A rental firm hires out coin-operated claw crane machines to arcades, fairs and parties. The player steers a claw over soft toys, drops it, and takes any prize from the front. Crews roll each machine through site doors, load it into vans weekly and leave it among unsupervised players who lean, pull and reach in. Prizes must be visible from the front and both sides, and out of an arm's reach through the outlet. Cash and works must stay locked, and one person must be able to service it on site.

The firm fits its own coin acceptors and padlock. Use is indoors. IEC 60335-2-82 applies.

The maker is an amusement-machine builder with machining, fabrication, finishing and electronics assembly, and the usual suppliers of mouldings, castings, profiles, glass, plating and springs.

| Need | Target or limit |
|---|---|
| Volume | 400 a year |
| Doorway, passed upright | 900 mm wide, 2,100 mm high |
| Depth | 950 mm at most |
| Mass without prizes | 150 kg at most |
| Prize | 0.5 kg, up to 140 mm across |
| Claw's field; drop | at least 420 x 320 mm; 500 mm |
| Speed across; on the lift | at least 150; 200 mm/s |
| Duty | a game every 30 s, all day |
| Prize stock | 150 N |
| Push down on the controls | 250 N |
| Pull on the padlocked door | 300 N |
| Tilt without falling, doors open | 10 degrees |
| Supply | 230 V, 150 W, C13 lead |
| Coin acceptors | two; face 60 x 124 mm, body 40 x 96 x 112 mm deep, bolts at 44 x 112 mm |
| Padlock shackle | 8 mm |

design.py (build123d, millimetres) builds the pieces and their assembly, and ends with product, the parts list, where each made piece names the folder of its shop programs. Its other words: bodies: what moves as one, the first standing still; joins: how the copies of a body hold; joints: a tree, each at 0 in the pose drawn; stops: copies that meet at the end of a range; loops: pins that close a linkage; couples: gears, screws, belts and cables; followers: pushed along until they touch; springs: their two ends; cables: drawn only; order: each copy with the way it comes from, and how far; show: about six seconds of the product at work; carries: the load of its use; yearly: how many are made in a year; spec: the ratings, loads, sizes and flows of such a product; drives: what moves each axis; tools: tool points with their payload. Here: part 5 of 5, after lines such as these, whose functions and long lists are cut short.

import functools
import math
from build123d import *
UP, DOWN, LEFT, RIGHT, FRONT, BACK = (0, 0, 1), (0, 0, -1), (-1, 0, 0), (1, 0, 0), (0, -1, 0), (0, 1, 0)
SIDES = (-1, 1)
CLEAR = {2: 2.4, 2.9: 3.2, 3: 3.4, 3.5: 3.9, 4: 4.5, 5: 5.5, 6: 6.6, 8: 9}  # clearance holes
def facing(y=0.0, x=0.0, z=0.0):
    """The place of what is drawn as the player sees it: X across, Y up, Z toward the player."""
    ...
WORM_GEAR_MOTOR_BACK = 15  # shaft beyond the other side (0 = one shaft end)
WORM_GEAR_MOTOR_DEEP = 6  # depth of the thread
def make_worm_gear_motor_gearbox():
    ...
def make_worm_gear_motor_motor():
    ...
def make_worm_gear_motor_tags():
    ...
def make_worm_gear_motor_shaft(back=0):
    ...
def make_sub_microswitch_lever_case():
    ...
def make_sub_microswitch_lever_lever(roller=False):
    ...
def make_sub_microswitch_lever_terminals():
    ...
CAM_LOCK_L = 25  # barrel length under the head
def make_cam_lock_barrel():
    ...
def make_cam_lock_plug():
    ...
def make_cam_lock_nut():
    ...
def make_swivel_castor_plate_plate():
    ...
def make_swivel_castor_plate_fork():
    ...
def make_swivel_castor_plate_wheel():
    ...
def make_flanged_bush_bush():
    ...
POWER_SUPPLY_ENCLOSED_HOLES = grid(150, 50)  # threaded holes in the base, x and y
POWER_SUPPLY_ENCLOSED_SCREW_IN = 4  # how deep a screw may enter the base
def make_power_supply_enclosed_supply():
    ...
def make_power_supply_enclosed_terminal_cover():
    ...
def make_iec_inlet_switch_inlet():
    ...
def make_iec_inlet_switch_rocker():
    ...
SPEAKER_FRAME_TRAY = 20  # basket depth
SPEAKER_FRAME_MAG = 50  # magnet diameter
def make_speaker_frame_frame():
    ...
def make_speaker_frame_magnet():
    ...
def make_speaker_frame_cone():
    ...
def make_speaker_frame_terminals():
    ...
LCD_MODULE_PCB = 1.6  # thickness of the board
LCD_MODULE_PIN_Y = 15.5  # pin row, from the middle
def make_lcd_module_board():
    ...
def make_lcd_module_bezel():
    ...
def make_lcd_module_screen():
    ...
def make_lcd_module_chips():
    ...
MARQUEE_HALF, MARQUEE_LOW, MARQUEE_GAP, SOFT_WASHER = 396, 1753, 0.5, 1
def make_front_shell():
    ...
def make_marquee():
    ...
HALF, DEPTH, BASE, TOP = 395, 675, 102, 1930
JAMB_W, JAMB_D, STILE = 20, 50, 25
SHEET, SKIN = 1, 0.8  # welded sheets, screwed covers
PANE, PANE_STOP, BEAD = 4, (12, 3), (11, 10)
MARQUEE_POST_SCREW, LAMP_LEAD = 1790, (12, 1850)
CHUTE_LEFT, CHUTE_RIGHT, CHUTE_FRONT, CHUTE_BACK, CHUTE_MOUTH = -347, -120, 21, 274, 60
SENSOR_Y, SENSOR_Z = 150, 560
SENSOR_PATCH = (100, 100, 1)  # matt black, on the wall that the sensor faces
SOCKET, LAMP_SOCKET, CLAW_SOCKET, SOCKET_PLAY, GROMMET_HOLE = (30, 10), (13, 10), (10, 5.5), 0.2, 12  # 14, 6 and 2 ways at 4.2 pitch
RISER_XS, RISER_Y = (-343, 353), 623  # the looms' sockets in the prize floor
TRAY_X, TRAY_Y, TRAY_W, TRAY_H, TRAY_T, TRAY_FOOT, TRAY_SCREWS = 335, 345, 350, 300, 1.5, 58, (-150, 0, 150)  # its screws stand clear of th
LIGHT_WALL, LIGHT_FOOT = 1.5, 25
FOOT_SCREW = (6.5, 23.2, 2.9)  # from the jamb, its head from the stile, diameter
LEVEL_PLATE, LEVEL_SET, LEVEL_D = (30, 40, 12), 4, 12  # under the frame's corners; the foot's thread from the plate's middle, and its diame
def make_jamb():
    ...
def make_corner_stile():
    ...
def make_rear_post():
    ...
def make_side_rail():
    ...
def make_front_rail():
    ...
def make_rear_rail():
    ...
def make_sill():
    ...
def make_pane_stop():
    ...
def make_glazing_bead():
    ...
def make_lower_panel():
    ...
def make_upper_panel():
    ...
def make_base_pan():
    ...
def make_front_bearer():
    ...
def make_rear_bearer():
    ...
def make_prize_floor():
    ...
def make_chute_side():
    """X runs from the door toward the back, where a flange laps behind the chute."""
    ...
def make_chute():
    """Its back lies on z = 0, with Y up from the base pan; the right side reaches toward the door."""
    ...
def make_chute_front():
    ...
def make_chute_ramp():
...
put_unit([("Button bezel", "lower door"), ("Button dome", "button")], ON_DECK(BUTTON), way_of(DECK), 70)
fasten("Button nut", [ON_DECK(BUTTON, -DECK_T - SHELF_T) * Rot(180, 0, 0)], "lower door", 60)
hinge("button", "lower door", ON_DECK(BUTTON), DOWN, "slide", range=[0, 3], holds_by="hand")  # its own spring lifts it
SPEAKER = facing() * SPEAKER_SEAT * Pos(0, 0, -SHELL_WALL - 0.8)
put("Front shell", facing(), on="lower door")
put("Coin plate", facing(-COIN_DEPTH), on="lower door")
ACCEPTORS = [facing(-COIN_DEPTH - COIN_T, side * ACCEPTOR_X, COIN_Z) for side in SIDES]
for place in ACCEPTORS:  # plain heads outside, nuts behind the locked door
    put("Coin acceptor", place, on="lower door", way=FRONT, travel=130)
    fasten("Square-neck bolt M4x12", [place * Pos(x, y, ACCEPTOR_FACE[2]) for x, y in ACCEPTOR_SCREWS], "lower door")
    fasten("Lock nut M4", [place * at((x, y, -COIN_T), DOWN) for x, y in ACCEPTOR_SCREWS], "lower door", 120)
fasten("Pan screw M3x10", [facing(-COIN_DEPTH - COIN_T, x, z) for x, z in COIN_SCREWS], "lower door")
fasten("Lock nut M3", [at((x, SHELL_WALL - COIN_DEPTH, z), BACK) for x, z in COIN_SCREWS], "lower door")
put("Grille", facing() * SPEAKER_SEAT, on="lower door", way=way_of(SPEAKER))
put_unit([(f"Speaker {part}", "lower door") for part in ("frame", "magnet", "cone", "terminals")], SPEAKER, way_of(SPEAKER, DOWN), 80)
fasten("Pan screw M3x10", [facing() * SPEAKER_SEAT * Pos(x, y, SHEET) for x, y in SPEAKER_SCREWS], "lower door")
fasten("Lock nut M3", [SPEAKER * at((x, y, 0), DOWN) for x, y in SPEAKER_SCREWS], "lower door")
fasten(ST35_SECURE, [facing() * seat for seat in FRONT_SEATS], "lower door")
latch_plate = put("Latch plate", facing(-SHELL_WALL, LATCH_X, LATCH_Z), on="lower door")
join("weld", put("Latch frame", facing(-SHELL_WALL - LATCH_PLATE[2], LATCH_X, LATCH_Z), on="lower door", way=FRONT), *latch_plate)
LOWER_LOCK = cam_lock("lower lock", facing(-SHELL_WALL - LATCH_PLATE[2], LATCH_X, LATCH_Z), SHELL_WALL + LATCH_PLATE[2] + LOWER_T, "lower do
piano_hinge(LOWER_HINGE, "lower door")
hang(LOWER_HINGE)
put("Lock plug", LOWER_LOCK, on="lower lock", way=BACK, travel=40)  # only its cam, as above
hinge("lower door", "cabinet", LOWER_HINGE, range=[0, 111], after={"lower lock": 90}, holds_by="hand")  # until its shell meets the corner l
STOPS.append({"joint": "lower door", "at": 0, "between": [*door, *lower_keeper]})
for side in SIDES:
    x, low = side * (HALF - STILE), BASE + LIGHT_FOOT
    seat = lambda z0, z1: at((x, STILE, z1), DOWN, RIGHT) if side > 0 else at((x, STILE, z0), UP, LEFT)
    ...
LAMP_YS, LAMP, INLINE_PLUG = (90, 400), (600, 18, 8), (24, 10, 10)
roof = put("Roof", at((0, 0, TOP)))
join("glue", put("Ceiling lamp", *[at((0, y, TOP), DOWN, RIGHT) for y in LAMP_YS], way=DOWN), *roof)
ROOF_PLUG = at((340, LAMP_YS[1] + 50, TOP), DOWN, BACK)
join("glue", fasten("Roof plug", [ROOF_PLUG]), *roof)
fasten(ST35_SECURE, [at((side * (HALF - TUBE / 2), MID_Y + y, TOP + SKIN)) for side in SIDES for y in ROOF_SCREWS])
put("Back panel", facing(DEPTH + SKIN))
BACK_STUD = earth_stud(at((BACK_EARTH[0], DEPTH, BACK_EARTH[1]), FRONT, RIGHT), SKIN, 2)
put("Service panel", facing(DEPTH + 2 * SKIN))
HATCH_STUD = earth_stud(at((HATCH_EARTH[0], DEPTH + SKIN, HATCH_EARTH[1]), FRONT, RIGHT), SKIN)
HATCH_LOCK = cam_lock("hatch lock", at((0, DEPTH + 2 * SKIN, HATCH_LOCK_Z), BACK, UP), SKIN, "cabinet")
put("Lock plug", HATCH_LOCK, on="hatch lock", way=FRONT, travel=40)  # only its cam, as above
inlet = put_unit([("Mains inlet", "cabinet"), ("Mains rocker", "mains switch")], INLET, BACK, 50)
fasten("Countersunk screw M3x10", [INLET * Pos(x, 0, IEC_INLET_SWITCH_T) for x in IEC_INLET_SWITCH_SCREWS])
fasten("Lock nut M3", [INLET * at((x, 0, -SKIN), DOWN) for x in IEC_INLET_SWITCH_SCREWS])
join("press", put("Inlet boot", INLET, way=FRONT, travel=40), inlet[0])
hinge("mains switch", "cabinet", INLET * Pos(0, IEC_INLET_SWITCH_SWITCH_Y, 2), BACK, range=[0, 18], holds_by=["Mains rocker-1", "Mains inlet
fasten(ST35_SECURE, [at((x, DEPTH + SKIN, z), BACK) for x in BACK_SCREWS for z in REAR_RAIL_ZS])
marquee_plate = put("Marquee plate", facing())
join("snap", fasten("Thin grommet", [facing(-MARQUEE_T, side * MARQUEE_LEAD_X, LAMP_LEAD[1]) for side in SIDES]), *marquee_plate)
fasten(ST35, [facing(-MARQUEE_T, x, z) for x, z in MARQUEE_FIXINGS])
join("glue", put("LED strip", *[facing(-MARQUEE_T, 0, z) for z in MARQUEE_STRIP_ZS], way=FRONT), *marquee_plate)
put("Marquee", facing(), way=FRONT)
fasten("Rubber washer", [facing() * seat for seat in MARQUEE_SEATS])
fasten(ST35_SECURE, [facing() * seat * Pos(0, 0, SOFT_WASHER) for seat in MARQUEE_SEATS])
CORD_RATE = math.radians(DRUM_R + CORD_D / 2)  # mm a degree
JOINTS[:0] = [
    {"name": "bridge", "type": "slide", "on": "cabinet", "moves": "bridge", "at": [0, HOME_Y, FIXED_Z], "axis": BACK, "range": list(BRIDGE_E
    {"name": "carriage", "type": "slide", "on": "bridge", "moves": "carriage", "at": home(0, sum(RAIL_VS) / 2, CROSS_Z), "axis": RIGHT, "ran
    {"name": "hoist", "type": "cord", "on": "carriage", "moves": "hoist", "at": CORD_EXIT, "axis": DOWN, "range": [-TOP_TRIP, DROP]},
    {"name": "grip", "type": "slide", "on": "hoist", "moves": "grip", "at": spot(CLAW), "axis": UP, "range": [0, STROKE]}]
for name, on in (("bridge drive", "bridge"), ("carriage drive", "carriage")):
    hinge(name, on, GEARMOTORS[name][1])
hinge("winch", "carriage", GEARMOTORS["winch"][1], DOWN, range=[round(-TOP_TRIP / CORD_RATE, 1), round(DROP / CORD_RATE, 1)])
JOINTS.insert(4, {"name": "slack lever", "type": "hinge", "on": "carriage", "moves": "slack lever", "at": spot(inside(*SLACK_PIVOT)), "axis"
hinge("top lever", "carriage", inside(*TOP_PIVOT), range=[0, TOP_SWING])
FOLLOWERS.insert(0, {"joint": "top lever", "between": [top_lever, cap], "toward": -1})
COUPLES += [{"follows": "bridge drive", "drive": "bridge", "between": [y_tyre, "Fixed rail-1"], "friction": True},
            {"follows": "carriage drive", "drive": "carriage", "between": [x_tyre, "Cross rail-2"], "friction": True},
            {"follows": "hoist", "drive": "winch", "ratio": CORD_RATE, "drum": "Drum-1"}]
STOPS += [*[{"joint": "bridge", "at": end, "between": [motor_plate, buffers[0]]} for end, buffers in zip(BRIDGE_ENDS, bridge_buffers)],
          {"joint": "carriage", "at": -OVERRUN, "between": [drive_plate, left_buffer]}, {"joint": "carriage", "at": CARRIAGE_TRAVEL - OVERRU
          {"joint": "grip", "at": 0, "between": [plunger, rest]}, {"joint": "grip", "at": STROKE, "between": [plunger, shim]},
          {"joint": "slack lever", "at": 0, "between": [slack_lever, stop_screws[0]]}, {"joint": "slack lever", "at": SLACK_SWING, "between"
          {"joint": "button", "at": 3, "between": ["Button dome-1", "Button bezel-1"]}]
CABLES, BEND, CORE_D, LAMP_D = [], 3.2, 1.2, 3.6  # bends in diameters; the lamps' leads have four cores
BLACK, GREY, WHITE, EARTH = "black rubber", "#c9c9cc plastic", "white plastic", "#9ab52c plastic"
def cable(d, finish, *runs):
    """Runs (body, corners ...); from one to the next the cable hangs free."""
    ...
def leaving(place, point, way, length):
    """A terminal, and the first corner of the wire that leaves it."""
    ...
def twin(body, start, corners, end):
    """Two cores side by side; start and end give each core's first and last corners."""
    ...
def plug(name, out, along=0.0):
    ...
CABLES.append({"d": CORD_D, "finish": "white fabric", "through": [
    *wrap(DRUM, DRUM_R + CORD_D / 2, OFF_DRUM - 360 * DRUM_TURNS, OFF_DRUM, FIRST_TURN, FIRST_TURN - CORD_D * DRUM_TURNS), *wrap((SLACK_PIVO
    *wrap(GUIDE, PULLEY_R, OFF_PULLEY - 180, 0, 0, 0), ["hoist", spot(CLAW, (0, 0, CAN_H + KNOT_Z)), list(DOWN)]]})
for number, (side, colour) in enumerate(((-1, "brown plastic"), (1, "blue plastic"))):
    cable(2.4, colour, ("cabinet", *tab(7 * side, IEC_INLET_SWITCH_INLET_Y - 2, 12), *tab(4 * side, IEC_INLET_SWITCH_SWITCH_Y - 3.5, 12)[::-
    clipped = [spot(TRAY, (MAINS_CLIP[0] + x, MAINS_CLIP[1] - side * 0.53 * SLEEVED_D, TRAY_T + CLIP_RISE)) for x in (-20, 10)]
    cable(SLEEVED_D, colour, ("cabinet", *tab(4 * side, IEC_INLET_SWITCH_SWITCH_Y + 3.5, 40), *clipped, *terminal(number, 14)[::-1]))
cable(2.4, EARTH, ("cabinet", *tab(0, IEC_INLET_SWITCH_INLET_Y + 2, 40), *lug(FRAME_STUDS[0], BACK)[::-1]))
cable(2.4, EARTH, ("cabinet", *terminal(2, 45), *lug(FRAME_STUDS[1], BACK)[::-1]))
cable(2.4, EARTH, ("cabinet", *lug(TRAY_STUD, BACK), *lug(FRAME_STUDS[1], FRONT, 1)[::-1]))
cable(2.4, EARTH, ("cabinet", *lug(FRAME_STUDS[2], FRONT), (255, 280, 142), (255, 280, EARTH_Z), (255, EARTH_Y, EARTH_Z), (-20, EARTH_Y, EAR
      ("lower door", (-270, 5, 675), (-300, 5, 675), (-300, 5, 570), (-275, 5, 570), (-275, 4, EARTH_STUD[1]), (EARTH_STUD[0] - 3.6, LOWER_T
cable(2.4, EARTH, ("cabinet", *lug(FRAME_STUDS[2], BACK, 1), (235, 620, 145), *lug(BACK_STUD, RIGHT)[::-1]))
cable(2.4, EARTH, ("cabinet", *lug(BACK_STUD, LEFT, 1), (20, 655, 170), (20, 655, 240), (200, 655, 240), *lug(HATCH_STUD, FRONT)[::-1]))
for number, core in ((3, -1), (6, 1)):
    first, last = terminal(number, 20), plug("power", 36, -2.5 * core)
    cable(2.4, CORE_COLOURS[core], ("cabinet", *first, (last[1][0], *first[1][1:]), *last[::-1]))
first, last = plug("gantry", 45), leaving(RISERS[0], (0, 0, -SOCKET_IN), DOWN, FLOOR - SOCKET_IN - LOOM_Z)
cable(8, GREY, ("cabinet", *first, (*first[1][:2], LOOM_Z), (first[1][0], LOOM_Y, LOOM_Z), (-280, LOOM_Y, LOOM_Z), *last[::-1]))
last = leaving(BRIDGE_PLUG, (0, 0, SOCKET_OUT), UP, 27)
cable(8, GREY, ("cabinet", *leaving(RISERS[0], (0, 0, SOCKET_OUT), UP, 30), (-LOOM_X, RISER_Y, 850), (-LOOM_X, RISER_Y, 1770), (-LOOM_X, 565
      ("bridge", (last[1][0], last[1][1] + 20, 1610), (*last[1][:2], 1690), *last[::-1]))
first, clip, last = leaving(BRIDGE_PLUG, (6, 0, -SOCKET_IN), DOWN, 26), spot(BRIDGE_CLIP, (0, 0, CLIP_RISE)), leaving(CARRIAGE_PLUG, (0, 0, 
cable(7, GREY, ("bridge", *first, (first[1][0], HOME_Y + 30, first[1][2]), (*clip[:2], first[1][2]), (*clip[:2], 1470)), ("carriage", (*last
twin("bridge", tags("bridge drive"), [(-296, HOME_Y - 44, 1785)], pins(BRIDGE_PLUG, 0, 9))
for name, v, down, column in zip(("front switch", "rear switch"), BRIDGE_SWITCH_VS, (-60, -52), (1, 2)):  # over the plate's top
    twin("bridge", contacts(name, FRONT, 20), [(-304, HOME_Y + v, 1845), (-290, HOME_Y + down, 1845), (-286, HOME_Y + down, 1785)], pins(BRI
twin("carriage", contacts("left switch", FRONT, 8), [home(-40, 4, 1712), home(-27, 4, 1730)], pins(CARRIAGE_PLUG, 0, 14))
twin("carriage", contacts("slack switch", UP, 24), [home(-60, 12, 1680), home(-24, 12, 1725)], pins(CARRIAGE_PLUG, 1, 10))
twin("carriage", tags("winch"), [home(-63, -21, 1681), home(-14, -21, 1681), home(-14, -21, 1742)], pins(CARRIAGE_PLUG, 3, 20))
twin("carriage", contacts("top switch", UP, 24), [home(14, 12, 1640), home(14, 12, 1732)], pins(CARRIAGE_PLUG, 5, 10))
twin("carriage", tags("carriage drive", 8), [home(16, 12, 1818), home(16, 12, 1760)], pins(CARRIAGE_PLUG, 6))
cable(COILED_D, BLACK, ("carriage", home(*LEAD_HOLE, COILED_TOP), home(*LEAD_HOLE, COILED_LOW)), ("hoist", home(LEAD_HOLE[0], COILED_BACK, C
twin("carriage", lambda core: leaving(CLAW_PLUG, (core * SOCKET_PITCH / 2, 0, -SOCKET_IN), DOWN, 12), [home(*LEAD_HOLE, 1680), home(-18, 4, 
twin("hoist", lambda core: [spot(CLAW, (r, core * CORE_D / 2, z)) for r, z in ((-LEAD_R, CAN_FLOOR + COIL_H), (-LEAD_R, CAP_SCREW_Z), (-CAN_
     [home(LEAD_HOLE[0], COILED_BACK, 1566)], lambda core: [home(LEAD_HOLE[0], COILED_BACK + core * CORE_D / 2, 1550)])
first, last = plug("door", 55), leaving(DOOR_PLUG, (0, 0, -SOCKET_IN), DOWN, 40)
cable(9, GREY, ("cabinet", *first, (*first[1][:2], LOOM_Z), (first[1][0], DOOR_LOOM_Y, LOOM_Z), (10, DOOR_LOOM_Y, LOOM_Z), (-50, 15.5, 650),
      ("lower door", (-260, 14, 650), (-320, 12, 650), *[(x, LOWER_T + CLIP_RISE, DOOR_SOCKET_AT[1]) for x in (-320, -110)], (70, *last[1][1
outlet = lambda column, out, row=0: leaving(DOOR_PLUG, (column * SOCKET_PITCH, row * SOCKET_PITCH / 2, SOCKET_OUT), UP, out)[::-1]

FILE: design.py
for d, first, z, column, out in ((4, leaving(STICK_SEAT, (0, 0, -36), DOWN, 30), 640, -1, 40), (4, leaving(ON_DECK(BUTTON), (0, 0, -52), DOWN, 30), 625, -2, 52),
                                 (4.5, leaving(SCREEN_SEAT, (LCD_PIN_ROW[0], LCD_MODULE_PIN_Y, -LCD_MODULE_PCB), DOWN, 60), 660, 0.5, 28),
                                 *[(3.5, leaving(place, (0, ACCEPTOR_BODY[1] / 2, -80), BACK, 30 - 5 * side), 586 - 5 * side, -4 - side / 2, 62 + 4 * side) for side, place in zip(SIDES, ACCEPTORS)]):
    last = outlet(column, out)
    cable(d, BLACK, ("lower door", *first, (*last[0][:2], min(z, first[1][2])), *last))
twin("lower door", lambda core: leaving(SPEAKER, (3 * core, -SPEAKER_FRAME_MAG / 2 - 6, -SPEAKER_FRAME_TRAY - 1.5), DOWN, 20), [(200, -20, 260), (170, -22, 480)], lambda core: outlet(2.5, 14, core)[::-1])
strip_end = lambda place, end, out=14: leaving(place, (end * STRIP_L / 2, 0, STRIP[1]), (end * 0.8, 0, 0.6), out)
cable(LAMP_D, WHITE, ("lower door", *strip_end(DOOR_STRIPS[3], 1), (190, -24, 670), *outlet(4.5, 16)))
for a, b, end in zip(DOOR_STRIPS, DOOR_STRIPS[1:], (-1, 1, -1)):
    cable(LAMP_D, WHITE, ("lower door", *strip_end(a, end), *strip_end(b, end)[::-1]))

# Lights in the header, plugged through the prize floor and fed from behind the right upright; the roof has a plug of its own
roof_plug = lambda end, out: leaving(ROOF_PLUG, (end * INLINE_PLUG[0] / 2, 0, INLINE_PLUG[2] / 2), (end, 0, 0), out)
for name, side, end in (("white", 1, [(LOOM_X, RISER_Y + 2, TOP - 25), (LOOM_X, 530, TOP - 25), *roof_plug(1, 25)[::-1]]),
                        ("colour", -1, [(LOOM_X, RISER_Y - 2, 1862), (LOOM_X, 70, 1862), (MARQUEE_LEAD_X - 2, 50, LAMP_LEAD[1]), (MARQUEE_LEAD_X - 2, -22, LAMP_LEAD[1]),
                                        *strip_end(facing(-MARQUEE_T, 0, MARQUEE_STRIP_ZS[0]), 1)[::-1]])):
    first, y = plug(name, 22 + 3 * side), RISER_Y + 2 * side
    cable(LAMP_D, WHITE, ("cabinet", *first, (first[1][0], y, first[1][2]), *leaving(RISERS[1], (0, 2 * side, -SOCKET_IN), DOWN, 160)[::-1]))
    cable(LAMP_D, WHITE, ("cabinet", *leaving(RISERS[1], (0, 2 * side, SOCKET_OUT), UP, 40), (LOOM_X, y, 850), *end))
cable(LAMP_D, WHITE, ("cabinet", *roof_plug(-1, 38), (LAMP[0] / 2, LAMP_YS[1], TOP - INLINE_PLUG[2] / 2)))
cable(LAMP_D, WHITE, ("cabinet", *[(-LAMP[0] / 2 - out, y, TOP - 4) for y, out in ((LAMP_YS[1], 0), (LAMP_YS[1], 20), (LAMP_YS[0], 20), (LAMP_YS[0], 0))]))
cable(LAMP_D, WHITE, ("cabinet", *strip_end(facing(-MARQUEE_T, 0, MARQUEE_STRIP_ZS[0]), -1), *strip_end(facing(-MARQUEE_T, 0, MARQUEE_STRIP_ZS[1]), -1)[::-1]))
for side in SIDES:
    x, y, z = side * (MARQUEE_LEAD_X + 2), LAMP_LEAD[0], LAMP_LEAD[1]
    cable(LAMP_D, WHITE, ("cabinet", *strip_end(facing(-MARQUEE_T, 0, MARQUEE_STRIP_ZS[1]), side, 20), (x, -22, z), (x, y, z), (side * (HALF - STILE + 12), y, z),
                     (side * (HALF - STILE + 12), STILE - LIGHT_WALL - STRIP[1], BASE + LIGHT_FOOT + 10 + CORNER_STRIP_L)))

# Prize sensor and meters
last = plug("sensor", 30)
cable(4, BLACK, ("cabinet", *leaving(sensor_seat, (0, 0, 37), UP, last[1][0] - CHUTE_RIGHT - 37), (last[1][0], last[1][1], SENSOR_Z), *last[::-1]))
for (x, y), name, out in zip(METERS, ("coin meter", "prize meter"), (38, 24)):
    twin("cabinet", lambda core: leaving(TRAY, (x + 14, y + 3 * core, TRAY_T + 14), RIGHT, out), [], lambda core: plug(name, 12, 1.25 * core))

if __name__ == "__main__":
    every = lambda piece, shape: [place * shape for place in PLACES[piece]]
    assembly = Compound(children=[
        *every("Jamb", make_jamb()),  # Jamb
        *every("Corner stile", make_corner_stile()),  # Corner stile
        *every("Rear post", make_rear_post()),  # Rear post
        *every("Side rail", make_side_rail()),  # Side rail
        *every("Front rail", make_front_rail()),  # Front rail
        *every("Rear rail", make_rear_rail()),  # Rear rail
        *every("Sill", make_sill()),  # Sill
        *every("Pane stop", make_pane_stop()),  # Pane stop
        *every("Keeper", make_keeper()),  # Keeper
        *every("Front bearer", make_front_bearer()),  # Front bearer
        *every("Rear bearer", make_rear_bearer()),  # Rear bearer
        *every("Door brace", make_door_brace()),  # Door brace
        *every("Padlock staple", make_padlock_staple()),  # Padlock staple
        *every("Staple plate", make_staple_plate()),  # Staple plate
        *every("Foot plate", make_foot_plate()),  # Foot plate
        *every("Rail support", make_rail_support()),  # Rail support
        *every("Base pan", make_base_pan()),  # Base pan
        *every("Prize floor", make_prize_floor()),  # Prize floor
        *every("Chute", make_chute()),  # Chute
        *every("Chute side", make_chute_side()),  # Chute side
        *every("Chute ramp", make_chute_ramp()),  # Chute ramp
        *every("Chute baffle", make_chute_baffle()),  # Chute baffle
        *every("Chute front", make_chute_front()),  # Chute front
        *every("Bin hood", make_bin_hood()),  # Bin hood

        *every("Cash housing", make_cash_housing()),  # Cash housing
        *every("Lower panel", make_lower_panel()),  # Lower panel
        *every("Upper panel", make_upper_panel()),  # Upper panel
        *every("Back panel", make_back_panel()),  # Back panel
        *every("Service panel", make_service_panel()),  # Service panel
        *every("Roof", make_roof()),  # Roof
        *every("Marquee plate", make_marquee_plate()),  # Marquee plate
        *every("Rod upright", make_rod_upright()),  # Rod upright
        *every("Lower door", make_lower_door()),  # Lower door
        *every("Shell bracket", make_shell_bracket()),  # Shell bracket
        *every("Console shelf", make_console_shelf()),  # Console shelf
        *every("Coin chute", make_coin_chute()),  # Coin chute
        *every("Coin plate", make_coin_plate()),  # Coin plate
        *every("Grille", make_grille()),  # Grille
        *every("Latch plate", make_latch_plate()),  # Latch plate
        *every("Latch frame", make_latch_frame()),  # Latch frame
        *every("Electrics tray", make_electrics_tray()),  # Electrics tray
        *every("Cash box", make_cash_box()),  # Cash box
        *every("Door head", make_door_head()),  # Door head
        *every("Door foot", make_door_foot()),  # Door foot
        *every("Hinge stile", make_hinge_stile()),  # Hinge stile
        *every("Lock stile", make_lock_stile()),  # Lock stile
        *every("Light foot", make_light_foot()),  # Light foot
        *every("Display rod", make_display_rod()),  # Display rod
        *every("Door pull", make_door_pull()),  # Door pull
        *every("Glazing bead", make_glazing_bead()),  # Glazing bead
        *every("Light cover", make_light_cover()),  # Light cover
        *every("Front shell", make_front_shell()),  # Front shell
        *every("Marquee", make_marquee()),  # Marquee
        *every("Fence", make_fence()),  # Fence
        *every("Backdrop", make_backdrop()),  # Backdrop
        *every("Prize flap", make_prize_flap()),  # Prize flap
        *every("Console deck", make_console_deck()),  # Console deck
        *every("Fixed rail", make_fixed_rail()),  # Fixed rail
        *every("Cross rail", make_cross_rail()),  # Cross rail
        *every("Cross shaft", make_cross_shaft()),  # Cross shaft
        *every("Motor end plate", make_motor_end_plate()),  # Motor end plate
        *every("Far end plate", make_far_end_plate()),  # Far end plate
        *every("Winch plate", make_winch_plate()),  # Winch plate
        *every("Drive plate", make_drive_plate()),  # Drive plate
        *every("Slack lever", make_slack_lever()),  # Slack lever
        *every("Top lever", make_top_lever()),  # Top lever
        *every("Carriage cover", make_carriage_cover()),  # Carriage cover
        *every("Pillar", make_pillar()),  # Pillar
        *every("Coupling", make_coupling()),  # Coupling
        *every("Stub axle", make_stub_axle()),  # Stub axle
        *every("Switch cam", make_switch_cam()),  # Switch cam
        *every("Switch dog", make_switch_dog()),  # Switch dog
        *every("Switch block", make_switch_block()),  # Switch block
        *every("Pulley sleeve", make_pulley_sleeve()),  # Pulley sleeve
        *every("Lever sleeve", make_lever_sleeve()),  # Lever sleeve
        *every("Drive wheel", make_drive_wheel()),  # Drive wheel
        *every("Idler wheel", make_idler_wheel()),  # Idler wheel
        *every("Drum", make_drum()),  # Drum
        *every("Pulley", make_pulley()),  # Pulley
        *every("Slack spring", make_slack_spring()),  # Slack spring
        *every("Claw spring", make_claw_spring()),  # Claw spring
        *every("Claw can", make_claw_can()),  # Claw can
        *every("Claw cap", make_claw_cap()),  # Claw cap
        *every("Plunger", make_plunger()),  # Plunger
        *every("Pole piece", make_pole_piece()),  # Pole piece
        *every("Plunger rest", make_plunger_rest()),  # Plunger rest
        *every("Pole shim", make_pole_shim()),  # Pole shim
        *every("Claw collar", make_claw_collar()),  # Claw collar
        *every("Claw hub", make_claw_hub()),  # Claw hub
        *every("Prong", make_prong()),  # Prong
        *every("Prong tip", make_prong_tip()),  # Prong tip
        *every("Claw link", make_claw_link()),  # Claw link
        *every("Main board", make_main_board()),  # Main board
        *every("Pan screw M2x4", make_pan_screw(2, 4)),  # Pan screw M2x4
        *every("Pan screw M2x12", make_pan_screw(2, 12)),  # Pan screw M2x12
        *every("Pan screw M2x8", make_pan_screw(2, 8)),  # Pan screw M2x8
        *every("Pan screw M3x4", make_pan_screw(3, 4)),  # Pan screw M3x4
        *every("Pan screw M3x6", make_pan_screw(3, 6)),  # Pan screw M3x6
        *every("Pan screw M3x8", make_pan_screw(3, 8)),  # Pan screw M3x8
        *every("Pan screw M3x10", make_pan_screw(3, 10)),  # Pan screw M3x10
        *every("Pan screw M4x5", make_pan_screw(4, 5)),  # Pan screw M4x5
        *every("Pan screw M4x6", make_pan_screw(4, 6)),  # Pan screw M4x6
        *every("Pan screw M4x8", make_pan_screw(4, 8)),  # Pan screw M4x8
        *every("Pan screw M4x10", make_pan_screw(4, 10)),  # Pan screw M4x10
        *every("Pan screw M4x12", make_pan_screw(4, 12)),  # Pan screw M4x12
        *every("Tapping screw 2.9x9.5", make_pan_screw(2.9, 9.5)),  # Tapping screw 2.9x9.5
        *every("Tapping screw 3.5x9.5", make_pan_screw(3.5, 9.5)),  # Tapping screw 3.5x9.5
        *every("Tapping screw 3.5x16", make_pan_screw(3.5, 16)),  # Tapping screw 3.5x16
        *every("Socket screw M3x4", make_socket_screw(3, 4)),  # Socket screw M3x4
        *every("Socket screw M3x12", make_socket_screw(3, 12)),  # Socket screw M3x12
        *every("Socket screw M3x16", make_socket_screw(3, 16)),  # Socket screw M3x16
        *every("Socket screw M3x25", make_socket_screw(3, 25)),  # Socket screw M3x25
        *every("Socket screw M5x12", make_socket_screw(5, 12)),  # Socket screw M5x12
        *every("Socket screw M5x25", make_socket_screw(5, 25)),  # Socket screw M5x25
        *every("Socket screw M6x12", make_socket_screw(6, 12)),  # Socket screw M6x12
        *every("Button screw M3x8", make_button_screw(3, 8)),  # Button screw M3x8
        *every("Button screw M4x16", make_button_screw(4, 16)),  # Button screw M4x16
        *every("Set screw M3x5", make_set_screw(3, 5)),  # Set screw M3x5
        *every("Set screw M4x5", make_set_screw(4, 5)),  # Set screw M4x5
        *every("Set screw M4x10", make_set_screw(4, 10)),  # Set screw M4x10
        *every("Countersunk screw M3x10", make_countersunk_screw(3, 10)),  # Countersunk screw M3x10
        *every("Castor bolt", make_castor_bolt()),  # Castor bolt
        *every("Nut M2", make_nut(2)),  # Nut M2
        *every("Nut M3", make_nut(3)),  # Nut M3
        *every("Lock nut M3", make_lock_nut(3)),  # Lock nut M3
        *every("Lock nut M4", make_lock_nut(4)),  # Lock nut M4
        *every("Clinch nut M3", make_clinch_nut(3)),  # Clinch nut M3
        *every("Clinch nut M4", make_clinch_nut(4)),  # Clinch nut M4
        *every("Clinch nut M5", make_clinch_nut(5)),  # Clinch nut M5
        *every("Nylon washer M2", ring(2.2, 5, 0.3)),  # Nylon washer M2
        *every("E-clip 6", make_e_clip()),  # E-clip 6
        *every("Hub rivet", make_rivet(FORK_W)),  # Hub rivet
        *every("Link rivet", make_rivet(LINK_GRIP)),  # Link rivet
        *every("Tyre", make_tyre()),  # Tyre
        *every("Board standoff", ring(3, 4.2, 10)),  # Board standoff
        *every("Buffer", make_buffer()),  # Buffer
        *every("Gearmotor gearbox", make_worm_gear_motor_gearbox()),  # Gearmotor gearbox
        *every("Gearmotor can", make_worm_gear_motor_motor()),  # Gearmotor can
        *every("Gearmotor tags", make_worm_gear_motor_tags()),  # Gearmotor tags
        *every("Gearmotor shaft", make_worm_gear_motor_shaft()),  # Gearmotor shaft
        *every("Bridge motor gearbox", make_worm_gear_motor_gearbox()),  # Bridge motor gearbox
        *every("Bridge motor can", make_worm_gear_motor_motor()),  # Bridge motor can
        *every("Bridge motor tags", make_worm_gear_motor_tags()),  # Bridge motor tags
        *every("Bridge motor shaft", make_worm_gear_motor_shaft(WORM_GEAR_MOTOR_BACK)),  # Bridge motor shaft
        *every("Switch case", make_sub_microswitch_lever_case()),  # Switch case
        *every("Switch lever", make_sub_microswitch_lever_lever()),  # Switch lever
        *every("Switch terminals", make_sub_microswitch_lever_terminals()),  # Switch terminals
        *every("Roller switch case", make_sub_microswitch_lever_case()),  # Roller switch case
        *every("Roller switch lever", make_sub_microswitch_lever_lever(roller=True)),  # Roller switch lever
        *every("Roller switch terminals", make_sub_microswitch_lever_terminals()),  # Roller switch terminals
        *every("Shaft bush", make_flanged_bush_bush()),  # Shaft bush
        *every("Large washer M4", ring(4.3, 12, 1)),  # Large washer M4
        *every("Toothed washer M4", ring(4.3, 8, EARTH_WASHER)),  # Toothed washer M4
        *every("Square-neck bolt M4x12", make_square_neck_bolt()),  # Square-neck bolt M4x12
        *every("Security screw 3.5x9.5", make_security_screw()),  # Security screw 3.5x9.5
        *every("Countersunk tapping screw 2.9x32", make_countersunk_screw(FOOT_SCREW[2], 32, FOOT_HEAD)),  # Countersunk tapping screw 2.9x32
        *every("Panel socket", make_panel_socket(*SOCKET, END_T)),  # Panel socket
        *every("Door socket", make_panel_socket(*DOOR_SOCKET, LOWER_T)),  # Door socket
        *every("Floor socket", make_panel_socket(*SOCKET, SHEET)),  # Floor socket
        *every("Lamp socket", make_panel_socket(*LAMP_SOCKET, SHEET)),  # Lamp socket
        *every("Claw socket", make_panel_socket(*CLAW_SOCKET, SHEET)),  # Claw socket
        *every("Roof plug", slab(*INLINE_PLUG)),  # Roof plug
        *every("Rubber washer", ring(CLEAR[3.5], 8, SOFT_WASHER)),  # Rubber washer
        *every("Lead bush", ring(LEAD_BUSH[0], LEAD_BUSH[1] + BUSH_SQUEEZE, POLE_T)),  # Lead bush
        *every("Lead outlet", ring(LEAD_OUTLET[0], LEAD_OUTLET[1] + BUSH_SQUEEZE, LEAD_OUTLET[2])),  # Lead outlet
        *every("Inlet boot", make_inlet_boot()),  # Inlet boot
        *every("Thin grommet", make_thin_grommet()),  # Thin grommet
        *every("Cable clip", make_cable_clip()),  # Cable clip
        *every("Claw coil", make_claw_coil()),  # Claw coil
        *every("Castor plate", make_swivel_castor_plate_plate()),  # Castor plate
        *every("Castor fork", make_swivel_castor_plate_fork()),  # Castor fork
        *every("Castor wheel", make_swivel_castor_plate_wheel()),  # Castor wheel
        *every("Levelling foot", make_levelling_foot()),  # Levelling foot
        *every("Lock barrel", make_cam_lock_barrel()),  # Lock barrel
        *every("Lock plug", make_cam_lock_plug()),  # Lock plug
        *every("Lock nut", make_cam_lock_nut()),  # Lock nut
        *every("Hinge post leaf", hinge_leaf(1)),  # Hinge post leaf
        *every("Hinge door leaf", hinge_leaf(-1)),  # Hinge door leaf
        *every("Flap door leaf", flap_leaf(1)),  # Flap door leaf
        *every("Flap leaf", flap_leaf(-1)),  # Flap leaf
        *every("Corner cleat", make_corner_cleat()),  # Corner cleat
        *every("Side pane", slab(*SIDE_PANE, PANE)),  # Side pane
        *every("Door pane", slab(DOOR_W - 2 * GROOVE_FLOOR - 3, DOOR_H - 2 * GROOVE_FLOOR - 3, DOOR_PANE)),  # Door pane
        *every("Mirror", slab(*MIRROR, PANE)),  # Mirror
        *every("Rod knob", make_rod_knob()),  # Rod knob
        *every("LED strip", slab(STRIP_L, *STRIP)),  # LED strip
        *every("Corner LED strip", slab(STRIP[0], CORNER_STRIP_L, STRIP[1])),  # Corner LED strip
        *every("Ceiling lamp", slab(*LAMP, 2)),  # Ceiling lamp
        *every("Power supply", make_power_supply_enclosed_supply()),  # Power supply
        *every("Terminal cover", make_power_supply_enclosed_terminal_cover()),  # Terminal cover
        *every("Mains inlet", make_iec_inlet_switch_inlet()),  # Mains inlet
        *every("Mains rocker", make_iec_inlet_switch_rocker()),  # Mains rocker
        *every("Earth tag", ring(4.3, 8, EARTH_TAG)),  # Earth tag
        *every("Coin meter", make_coin_meter()),  # Coin meter
        *every("Prize sensor", make_prize_sensor()),  # Prize sensor
        *every("Sensor nut", make_nut(18)),  # Sensor nut
        *every("Sensor patch", slab(*SENSOR_PATCH)),  # Sensor patch
        *every("Speaker frame", make_speaker_frame_frame()),  # Speaker frame
        *every("Speaker magnet", make_speaker_frame_magnet()),  # Speaker magnet
        *every("Speaker cone", make_speaker_frame_cone()),  # Speaker cone
        *every("Speaker terminals", make_speaker_frame_terminals()),  # Speaker terminals
        *every("Display board", make_lcd_module_board()),  # Display board
        *every("Display bezel", make_lcd_module_bezel()),  # Display bezel
        *every("Display screen", make_lcd_module_screen()),  # Display screen
        *every("Display chips", make_lcd_module_chips()),  # Display chips
        *every("Coin acceptor", make_coin_acceptor()),  # Coin acceptor
        *every("Joystick base", make_joystick_base()),  # Joystick base
        *every("Joystick lever", make_joystick_lever()),  # Joystick lever
        *every("Joystick ball", make_joystick_ball()),  # Joystick ball
        *every("Joystick washer", make_joystick_washer()),  # Joystick washer
        *every("Button bezel", make_button_bezel()),  # Button bezel
        *every("Button dome", make_button_dome()),  # Button dome
        *every("Button nut", make_nut(24)),  # Button nut
        *every("White kitten", make_plush(*TOYS["White kitten"][1:])),  # White kitten
        *every("Yellow toy", make_plush(*TOYS["Yellow toy"][1:])),  # Yellow toy
        *every("Yellow tiger", make_plush(*TOYS["Yellow tiger"][1:])),  # Yellow tiger
        *every("Green toy", make_plush(*TOYS["Green toy"][1:])),  # Green toy
        *every("White bear", make_plush(*TOYS["White bear"][1:])),  # White bear
    ])

FRAME_PAINT, DOOR_PAINT, WHITE_PAINT, LILAC = "#b9b3bd paint", "#aaa5ab paint", "#f1eff4 paint", "#c395ff plastic"
GEARMOTOR = "worm gear motor 24 V 200 rpm, 0.63 N m, 58 x 40, shaft 8 mm"
BRIDGE_MOTOR = "worm gear motor 24 V 200 rpm, 0.63 N m, 58 x 40, two 8 mm shafts"
SWITCH = "subminiature microswitch with lever, 20 x 10, 5 A, solder"
ROLLER_SWITCH = "subminiature microswitch with lever, roller, 20 x 10, 5 A, solder"
CASTOR = "swivel castor with side brake, top plate 100 x 85, 100 x 32 rubber, 70 kg"
LOCK = "cam lock 19 x 25, cam 40, 2 keys, keyed alike"
PIANO = "steel piano hinge 36 x 2 x 720"
SUPPLY_UNIT = "enclosed power supply 48 V 200 W, 4.4 A, 215 x 115 x 30"
MAINS = "IEC appliance inlet with switch and fuse, C14, 10 A, screwed"  # with a T3.15 A fuse
LOUDSPEAKER = "full-range loudspeaker 78 x 78 x 34, 8 ohm, 10 W"
DISPLAY = "character or graphic LCD module 1602, 16 x 2, 80 x 36, 5 V"
ACCEPTOR = "front-entry coin acceptor 12 V 50 mA, pulse output"
JOYSTICK = "arcade joystick, four microswitches, self-centring"
PUSH_BUTTON = "arcade push button, 62 mm dome, 12 V LED lamp and microswitch, M24"
MOTOR_TORQUE, MOTOR_STALL = 0.63, 1.2  # N m, rated and at the winch driver's current limit
TYRE_PULL, TYRE_SLIP = 9, 12  # N at each drive wheel: it slips before its motor stalls


def made(name, material, finish):
    return {name: {"folder": name.lower().replace(" ", "_"), "material": material, "finish": finish}}


def bought(name, material, finish, grams, **words):
    return {"bought": name, "material": material, "finish": finish, "grams": grams, **words}


def thread(d, pitch, start, end, male=False):
    return {"male": male, "d": d, "pitch": pitch, "from": start, "to": end}


def motor_of(body):
    gearbox, can, tags, shaft = GEARMOTORS[body][0]
    return [gearbox, shaft]


product = {
    "name": "Claw crane",
    "yearly": 400,
    "pieces": {
        **made("Jamb", "mild steel S235", FRAME_PAINT),
        **made("Corner stile", "mild steel S235", FRAME_PAINT),
        **made("Rear post", "mild steel S235", FRAME_PAINT),
        **made("Side rail", "mild steel S235", FRAME_PAINT),
        **made("Front rail", "mild steel S235", FRAME_PAINT),
        **made("Rear rail", "mild steel S235", FRAME_PAINT),
        **made("Sill", "mild steel S235", FRAME_PAINT),
        **made("Pane stop", "mild steel S235", FRAME_PAINT),
        **made("Keeper", "mild steel S235", FRAME_PAINT),
        **made("Front bearer", "mild steel S235", FRAME_PAINT),
        **made("Rear bearer", "mild steel S235", FRAME_PAINT),
        **made("Door brace", "mild steel S235", FRAME_PAINT),
        **made("Padlock staple", "mild steel S235", FRAME_PAINT),
        **made("Staple plate", "mild steel S235", FRAME_PAINT),
        **made("Foot plate", "mild steel S235", FRAME_PAINT),
        **made("Rail support", "mild steel S235", FRAME_PAINT),
        **made("Base pan", "steel DC01", WHITE_PAINT),
        **made("Prize floor", "steel DC01", WHITE_PAINT),
        **made("Chute", "steel DC01", WHITE_PAINT),
        **made("Chute side", "steel DC01", WHITE_PAINT),
        **made("Chute ramp", "steel DC01", WHITE_PAINT),
        **made("Chute baffle", "steel DC01", WHITE_PAINT),
        **made("Chute front", "steel DC01", WHITE_PAINT),
        **made("Bin hood", "steel DC01", WHITE_PAINT),
        **made("Cash housing", "steel DC01", WHITE_PAINT),
        **made("Lower panel", "steel DC01", WHITE_PAINT),
        **made("Upper panel", "steel DC01", WHITE_PAINT),
        **made("Back panel", "steel DC01", WHITE_PAINT),
        **made("Service panel", "steel DC01", WHITE_PAINT),
        **made("Roof", "steel DC01", WHITE_PAINT),
        **made("Marquee plate", "steel DC01", WHITE_PAINT),
        **made("Rod upright", "steel DC01", WHITE_PAINT),
        **made("Lower door", "steel DC01", FRAME_PAINT),
        **made("Shell bracket", "steel DC01", FRAME_PAINT),
        **made("Console shelf", "steel DC01", FRAME_PAINT),
        **made("Coin chute", "steel DC01", FRAME_PAINT),
        **made("Coin plate", "steel DC01", "black paint"),
        **made("Grille", "steel DC01", "black paint"),
        **made("Latch plate", "steel DC01", "black paint"),
        **made("Latch frame", "steel DC01", "black paint"),
        **made("Electrics tray", "galvanised steel DX51D", "zinc steel"),
        **made("Cash box", "galvanised steel DX51D", "zinc steel"),
        **made("Door head", "aluminium 6063-T6", DOOR_PAINT),
        **made("Door foot", "aluminium 6063-T6", DOOR_PAINT),
        **made("Hinge stile", "aluminium 6063-T6", DOOR_PAINT),
        **made("Lock stile", "aluminium 6063-T6", DOOR_PAINT),
        **made("Light foot", "aluminium 6063-T6", DOOR_PAINT),
        **made("Display rod", "aluminium 6063-T6", WHITE_PAINT),
        **made("Door pull", "stainless steel 304", "stainless steel"),
        **made("Glazing bead", "PVC", "white plastic"),
        **made("Light cover", "PC", "#f3e2ff plastic"),
        **made("Front shell", "PETG", LILAC),
        **made("Marquee", "PETG", LILAC),
        **made("Fence", "acrylic", "clear"),
        **made("Backdrop", "acrylic", "white plastic"),
        **made("Prize flap", "acrylic", "#6d3491 plastic"),
        **made("Console deck", "acrylic", "#8c2238 plastic"),
        **made("Fixed rail", "stainless steel 304", "stainless steel"),
        **made("Cross rail", "stainless steel 304", "stainless steel"),
        **made("Cross shaft", "stainless steel 304", "stainless steel"),
        **made("Motor end plate", "steel DC01", "zinc steel"),
        **made("Far end plate", "steel DC01", "zinc steel"),
        **made("Winch plate", "steel DC01", "zinc steel"),
        **made("Drive plate", "steel DC01", "zinc steel"),
        **made("Slack lever", "steel DC01", "zinc steel"),
        **made("Top lever", "steel DC01", "zinc steel"),
        **made("Carriage cover", "stainless steel 304", "stainless steel"),
        **made("Pillar", "free-cutting steel 11SMnPb30", "zinc steel"),
        **made("Coupling", "free-cutting steel 11SMnPb30", "zinc steel"),
        **made("Stub axle", "stainless steel 304", "stainless steel"),
        **made("Switch cam", "aluminium 6061-T6", "aluminium"),
        **made("Switch dog", "aluminium 6061-T6", "aluminium"),
        **made("Switch block", "aluminium 6061-T6", "aluminium"),
        **made("Pulley sleeve", "brass C360", "brass"),
        **made("Lever sleeve", "brass C360", "brass"),
        **made("Drive wheel", "aluminium 6061-T6", "aluminium"),
        **made("Idler wheel", "acetal (POM)", "white plastic"),
        **made("Drum", "aluminium 6061-T6", "aluminium"),
        **made("Pulley", "acetal (POM)", "white plastic"),
        **made("Slack spring", "stainless steel 304", "stainless steel"),
        **made("Claw spring", "stainless steel 304", "stainless steel"),
        **made("Claw can", "free-cutting steel 11SMnPb30", "chrome"),
        **made("Claw cap", "free-cutting steel 11SMnPb30", "chrome"),
        **made("Plunger", "free-cutting steel 11SMnPb30", "chrome"),
        **made("Pole piece", "free-cutting steel 11SMnPb30", "chrome"),
        **made("Plunger rest", "brass C360", "brass"),
        **made("Pole shim", "brass C360", "brass"),
        **made("Claw collar", "mild steel S235", "chrome"),
        **made("Claw hub", "mild steel S235", "chrome"),
        **made("Prong", "mild steel S235", "chrome"),
        **made("Prong tip", "mild steel S235", "chrome"),
        **made("Claw link", "mild steel S235", "chrome"),
        **made("Main board", "FR4", "green"),
        "Pan screw M2x4": {"bought": "ISO7045 M2x4"},
        "Pan screw M2x12": {"bought": "ISO7045 M2x12"},
        "Pan screw M2x8": {"bought": "ISO7045 M2x8"},
        "Pan screw M3x4": {"bought": "ISO7045 M3x4"},
        "Pan screw M3x6": {"bought": "ISO7045 M3x6"},
        "Pan screw M3x8": {"bought": "ISO7045 M3x8"},
        "Pan screw M3x10": {"bought": "ISO7045 M3x10"},
        "Pan screw M4x5": {"bought": "ISO7045 M4x5"},
        "Pan screw M4x6": {"bought": "ISO7045 M4x6"},
        "Pan screw M4x8": {"bought": "ISO7045 M4x8"},
        "Pan screw M4x10": {"bought": "ISO7045 M4x10"},
        "Pan screw M4x12": {"bought": "ISO7045 M4x12"},
        "Tapping screw 2.9x9.5": {"bought": "TAPPING 2.9x9.5"},
        "Tapping screw 3.5x9.5": {"bought": "TAPPING 3.5x9.5"},
        "Tapping screw 3.5x16": {"bought": "TAPPING 3.5x16"},
        "Socket screw M3x4": {"bought": "ISO4762 M3x4"},
        "Socket screw M3x12": {"bought": "ISO4762 M3x12"},
        "Socket screw M3x16": {"bought": "ISO4762 M3x16"},
        "Socket screw M3x25": {"bought": "ISO4762 M3x25"},
        "Socket screw M5x12": {"bought": "ISO4762 M5x12"},
        "Socket screw M5x25": {"bought": "ISO4762 M5x25"},
        "Socket screw M6x12": {"bought": "ISO4762 M6x12"},
        "Button screw M3x8": {"bought": "ISO7380 M3x8"},
        "Button screw M4x16": {"bought": "ISO7380 M4x16"},
        "Set screw M3x5": {"bought": "ISO4026 M3x5"},
        "Set screw M4x5": {"bought": "ISO4026 M4x5"},
        "Set screw M4x10": {"bought": "ISO4026 M4x10"},
        "Countersunk screw M3x10": {"bought": "ISO10642 M3x10"},
        "Castor bolt": {"bought": "ISO4017 M8x12"},
        "Nut M2": {"bought": "ISO4032 M2"},
        "Nut M3": {"bought": "ISO4032 M3"},
        "Lock nut M3": {"bought": "ISO10511 M3"},
        "Lock nut M4": {"bought": "ISO10511 M4"},
        "Clinch nut M3": {"bought": "CLINCH M3"},
        "Clinch nut M4": {"bought": "CLINCH M4"},
        "Clinch nut M5": {"bought": "CLINCH M5"},
        "Nylon washer M2": {"bought": "NYLON M2"},
        "E-clip 6": {"bought": "DIN6799 6"},
        "Hub rivet": {"bought": "RIVET 3x10"},
        "Link rivet": {"bought": "RIVET 3x7.6"},
        "Tyre": {"bought": "ORING 21x4"},
        "Board standoff": {"bought": "STANDOFF M3x10"},
        "Buffer": {"bought": "FOOT 16x8"},
        "Gearmotor gearbox": bought(GEARMOTOR, "zinc alloy", "zinc alloy", 230, threads=[thread(4, 0.7, (x, y, 0), (x, y, -WORM_GEAR_MOTOR_DEEP)) for x, y in GEARBOX_SCREWS]),
        "Gearmotor can": bought(GEARMOTOR, "nickel steel", "nickel", 160),
        "Gearmotor tags": bought(GEARMOTOR, "brass", "brass", 0.22),
        "Gearmotor shaft": bought(GEARMOTOR, "steel", "steel", 18.7),
        "Bridge motor gearbox": bought(BRIDGE_MOTOR, "zinc alloy", "zinc alloy", 230, threads=[thread(4, 0.7, (x, y, 0), (x, y, -WORM_GEAR_MOTOR_DEEP)) for x, y in GEARBOX_SCREWS]),
        "Bridge motor can": bought(BRIDGE_MOTOR, "nickel steel", "nickel", 160),
        "Bridge motor tags": bought(BRIDGE_MOTOR, "brass", "brass", 0.22),
        "Bridge motor shaft": bought(BRIDGE_MOTOR, "steel", "steel", 24),
        "Switch case": bought(SWITCH, "pbt", "black plastic", 1.3),
        "Switch lever": bought(SWITCH, "stainless steel 301", "stainless steel", 0.15),
        "Switch terminals": bought(SWITCH, "brass", "silver-plated", 0.28),
        "Roller switch case": bought(ROLLER_SWITCH, "pbt", "black plastic", 1.3),
        "Roller switch lever": bought(ROLLER_SWITCH, "stainless steel 301", "stainless steel", 0.25),
        "Roller switch terminals": bought(ROLLER_SWITCH, "brass", "silver-plated", 0.28),
        "Shaft bush": bought("flanged plain bush 8 x 10 x 5.5, flange 15, plastic", "filled pa6 with solid lubricant", "dark grey plastic", 0.37),
        "Large washer M4": bought("large or penny washer ISO7093 M4, 12 x 1, zinc steel", "mild steel", "zinc steel", 0.77),
        "Toothed washer M4": bought("serrated lock washer DIN 6798 A, M4", "spring steel", "zinc steel", 0.14),
        "Square-neck bolt M4x12": bought("square-neck cup head bolt M4 x 12, zinc plated", "zinc steel", "zinc steel", 2, threads=[thread(4, 0.7, (0, 0, -3), (0, 0, -12), True)]),
        "Security screw 3.5x9.5": bought("pan head tapping screw 3.5 x 9.5, pin-Torx security drive", "zinc steel", "zinc steel", 1, threads=[thread(3.5, -1.3, (0, 0, 0), (0, 0, -9.5), True)]),
        "Countersunk tapping screw 2.9x32": bought("countersunk tapping screw ISO 7050, 2.9 x 32", "zinc steel", "zinc steel", 1.3, threads=[thread(2.9, -1.1, (0, 0, -2), (0, 0, -32), True)]),
        "Panel socket": bought("keyed snap-in panel connector with its plug, 14 way, 4.2 mm pitch, 9 A", "pa6", "white plastic", 7),
        "Door socket": bought("keyed snap-in panel connector with its plug, 24 way, 4.2 mm pitch, 9 A", "pa6", "white plastic", 12),
        "Floor socket": bought("keyed snap-in panel connector with its plug, 14 way, 4.2 mm pitch, 9 A, for thin sheet", "pa6", "white plastic", 7),
        "Lamp socket": bought("keyed snap-in panel connector with its plug, 6 way, 4.2 mm pitch, 9 A", "pa6", "white plastic", 3),
        "Claw socket": bought("keyed snap-in panel connector with its latching plug, 2 way, 4.2 mm pitch, 9 A", "pa6", "white plastic", 1.5),
        "Roof plug": bought("keyed in-line connector with its plug, 2 way, 4.2 mm pitch, on a self-adhesive base", "pa6", "white plastic", 2.5),
        "Rubber washer": bought("EPDM washer 3.9 x 8 x 1", "rubber EPDM", "black rubber", 0.05),
        "Lead bush": bought("silicone bush 2.6 x 3.8 x 4", "silicone", "white rubber", 0.02),
        "Lead outlet": bought("silicone bush 3.5 x 4.8 x 6.5", "silicone", "black rubber", 0.05),
        "Inlet boot": bought("insulating boot for a fused, switched IEC inlet", "TPE", "black rubber", 9),
        "Thin grommet": bought("thin-lipped open grommet, hole 12, bore 8, groove 1.2", "rubber", "black rubber", 0.6),
        "Cable clip": bought("self-adhesive cable clip, 16 x 16, for cables to 10", "pa6", "white plastic", 0.8),
        "Claw coil": bought("solenoid coil on its bobbin, 48 V 1.2 A, 40 ohm, 25% duty, with leads and a 105 C thermal cut-out in its winding", "copper", "yellow", 190),
        "Castor plate": bought(CASTOR, "zinc steel", "blackened steel", 295),
        "Castor fork": bought(CASTOR, "zinc steel", "blackened steel", 320),
        "Castor wheel": bought(CASTOR, "rubber", "black rubber", 208),
        "Levelling foot": bought("levelling foot 30, stud M12 x 100, zinc steel", "zinc steel", "zinc steel", 155, threads=[thread(LEVEL_D, 1.75, (0, 0, 18), (0, 0, 118), True)]),
        "Lock barrel": bought(LOCK, "zinc die-cast", "black", 24.8, threads=[thread(19, 1, (0, 0, 0), (0, 0, -CAM_LOCK_L), True)]),
        "Lock plug": bought(LOCK, "zinc die-cast, with a zinc steel cam", "zinc steel", 30),
        "Lock nut": bought(LOCK, "zinc steel", "zinc steel", 3.2, threads=[thread(19, 1, (0, 0, -2), (0, 0, -5))]),
        "Hinge post leaf": bought(PIANO, "steel", "#8f8b90 paint", 300),
        "Hinge door leaf": bought(PIANO, "steel", "#8f8b90 paint", 260),
        "Flap door leaf": bought("acrylic piano hinge 40 x 150", "acrylic", "clear", 10),
        "Flap leaf": bought("acrylic piano hinge 40 x 150", "acrylic", "clear", 10),
        "Corner cleat": bought("corner cleat for mitred frames, 23.7 x 16.7, for a 24 x 17 chamber", "aluminium", "aluminium", 45),
        "Side pane": bought("tempered glass 592 x 980 x 4", "glass", "clear", 5800),
        "Door pane": bought("tempered glass 634 x 761 x 4", "glass", "clear", 4820),
        "Mirror": bought("safety-backed mirror 727 x 1010 x 4", "glass", "chrome", 7340),
        "Rod knob": bought("five-point star knob 42, stud M5 x 16", "pa6", "#2f86c8 plastic", 14, threads=[thread(5, 0.8, (0, 0, 0), (0, 0, -16), True)]),
        "LED strip": bought("RGB LED strip 12 V 2 W, 10 x 500, self-adhesive", "polyimide", "white", 12),
        "Corner LED strip": bought("RGB LED strip 12 V 6 W, 10 x 1700, self-adhesive", "polyimide", "white", 40),
        "Ceiling lamp": bought("LED light bar 24 V 5 W, 600 mm, self-adhesive", "aluminium", "white", 90),
        "Power supply": bought(SUPPLY_UNIT, "aluminium", "aluminium", 660, threads=[thread(4, 0.7, (x, y, 0), (x, y, POWER_SUPPLY_ENCLOSED_SCREW_IN)) for x, y in POWER_SUPPLY_ENCLOSED_HOLES]),
        "Terminal cover": bought(SUPPLY_UNIT, "pc", "clear", 2.6),
        "Mains inlet": bought(MAINS, "pa6", "black plastic", 28),
        "Mains rocker": bought(MAINS, "pc", "red plastic", 1.5),
        "Earth tag": bought("ring terminal M4, tinned", "copper", "tin", 0.25),
        "Coin meter": bought("electromechanical counter 12 V 2 W, 6 digits, base mount", "pa6", "black plastic", 45),
        "Prize sensor": bought("diffuse infrared sensor M18, 5 V, NPN", "abs", "orange plastic", 25, threads=[thread(18, 1, (0, 0, -8), (0, 0, 37), True)]),
        "Sensor nut": bought("sensor lock nut M18 x 1", "pa6", "black plastic", 1, threads=[thread(18, 1, (0, 0, 0), (0, 0, 4))]),
        "Sensor patch": bought("self-adhesive EPDM sponge pad 100 x 100 x 1, carbon black", "foam", "black rubber", 2),
        "Speaker frame": bought(LOUDSPEAKER, "zinc steel", "zinc steel", 112),
        "Speaker magnet": bought(LOUDSPEAKER, "hard ferrite", "black ferrite", 62),
        "Speaker cone": bought(LOUDSPEAKER, "paper", "black paper", 3, flexible=True),
        "Speaker terminals": bought(LOUDSPEAKER, "tinned brass on fibre board", "tin", 0.52),
        "Display board": bought(DISPLAY, "glass-filled epoxy board", "green", 8.8),
        "Display bezel": bought(DISPLAY, "mild steel", "black", 8),
        "Display screen": bought(DISPLAY, "glass and acrylic light guide", "#dfe6ff, lit", 15.2),
        "Display chips": bought(DISPLAY, "epoxy", "black", 0.9),
        "Coin acceptor": bought(ACCEPTOR, "abs", "#5b5b68 plastic", 340),
        "Joystick base": bought(JOYSTICK, "pa6 and steel", "black plastic", 120),
        "Joystick lever": bought(JOYSTICK, "steel", "chrome", 40, threads=[thread(6, 1, (0, 0, STICK_TOP - STICK_BALL / 2 + 1), (0, 0, STICK_TOP - 6), True)]),
        "Joystick ball": bought("ball top 35, M6", "pc", "#cfd4f5 plastic", 25, threads=[thread(6, 1, (0, 0, 1 - STICK_BALL / 2), (0, 0, 14 - STICK_BALL / 2))]),
        "Joystick washer": bought("joystick dust ring 34, self-adhesive", "abs", "chrome", 2),
        "Button bezel": bought(PUSH_BUTTON, "pc", "#e8dcc8 plastic", 50, threads=[thread(24, 1.5, (0, 0, 0), (0, 0, -30), True)]),
        "Button dome": bought(PUSH_BUTTON, "pc", "#fff3dc plastic", 15),
        "Button nut": bought("push button lock nut M24 x 1.5", "pa6", "black plastic", 2, threads=[thread(24, 1.5, (0, 0, 0), (0, 0, 6))]),
        "White kitten": bought("plush toy, white kitten", "fabric and foam", "#f1efe6 fabric", 70, prop=True),
        "Yellow toy": bought("plush toy, yellow toy", "fabric and foam", "#f2e08a fabric", 70, prop=True),
        "Yellow tiger": bought("plush toy, yellow tiger", "fabric and foam", "#dfe06a fabric", 70, prop=True),
        "Green toy": bought("plush toy, green toy", "fabric and foam", "#b9dc5c fabric", 70, prop=True),
        "White bear": bought("plush toy, white bear", "fabric and foam", "#e4e0e2 fabric", 70, prop=True),
    },

    "bodies": BODIES,
    "joins": JOINS,
    "joints": JOINTS,
    "stops": STOPS,
    "loops": LOOPS,
    "couples": COUPLES,
    "followers": FOLLOWERS,
    "springs": [{"copy": "Slack spring-1", "from": ["carriage", SPRING_ENDS[0]], "to": ["slack lever", SPRING_ENDS[1]]},
                {"copy": "Claw spring-1", "from": ["grip", spot(CLAW, (0, 0, HUB_Z + STAR_T / 2))], "to": ["hoist", spot(CLAW)]}],
    "drives": [
        {"joint": "bridge", "by": motor_of("bridge drive"), "rated": 2 * TYRE_PULL, "peak": 2 * TYRE_SLIP, "speed": 200},
        {"joint": "carriage", "by": motor_of("carriage drive"), "rated": TYRE_PULL, "peak": TYRE_SLIP, "speed": 200},
        {"joint": "winch", "by": motor_of("winch"), "rated": MOTOR_TORQUE, "peak": MOTOR_STALL, "speed": 960},  # 250 mm a second on the cord; by time, it creeps the last 30
        {"joint": "grip", "by": [coil, plunger], "rated": 8, "peak": 40, "speed": 100}],  # a solenoid: its pull with the plunger out, and 1 before it seats
    "tools": [{"on": hub, "at": spot(CLAW, (0, 0, -110)), "payload_kg": 0.5}],
    # Rails. Mains 230 V, 1.1 A: inlet with fuse and two-pole switch, to the supply; earth to a stud of its own on the frame, and from two more to the supply, tray, door, back and service panel.
    # 48 V, 4.4 A: supply to the main board, which switches it to the claw's coil (1.2 A; MOSFET and diode; gantry loom, carriage loop, coiled lead).
    # The coil closes the claw at full current for 0.4 s and holds it at half, a mean of 9 W in a game against the 14 that it bears; its cut-out opens if the MOSFET sticks on.
    # 24 V, 5 A: step-down converter on the board, for three H-bridges, which brake when shorted: bridge motor (limited to 1 A; gantry loom), carriage motor (1 A) and winch motor (2 A; carriage loop).
    # Also the ceiling lamps (0.4 A; MOSFET): 4.4 A when all are at their limits.
    # 12 V, 5 A: second converter, for the colour strips (2 A; three MOSFETs; lamp leads, door loom), the acceptors and button lamp (door loom) and the meters.
    # 5 V, 0.3 A: regulator, for the controller, the amplifier and speaker, display, joystick and button (door loom), five limit switches (gantry loom) and the prize sensor.
    # The machine has no stop button: the limit switches, the controller's time-outs and the mains switch stop the drives.
    "cables": CABLES,
    "order": ORDER,
    "show": [{"light": True, "seconds": 0.3},
             {"move": {"bridge": 280, "carriage": 360}, "seconds": 1.8},
             {"move": {"winch": round(540 / CORD_RATE)}, "seconds": 2.2},
             {"move": {"grip": STROKE}, "seconds": 0.4},
             {"move": {"winch": 0}, "seconds": 2.2},
             {"move": {"bridge": 0, "carriage": 0}, "seconds": 1.8},
             {"move": {"grip": 0}, "seconds": 0.4}],
    "carries": [{"on": ["Prize floor-1"], "newtons": 150}],  # a full stock of toys
    "spec": {"size": [800, 850, 2000],
             "grams": 110000,
             "volts": 230, "watts": 150, "loads": [{"on": "Console deck-1", "newtons": 250, "way": DOWN, "at": spot(ON_DECK(DECK_SCREWS[0]))}]},
}
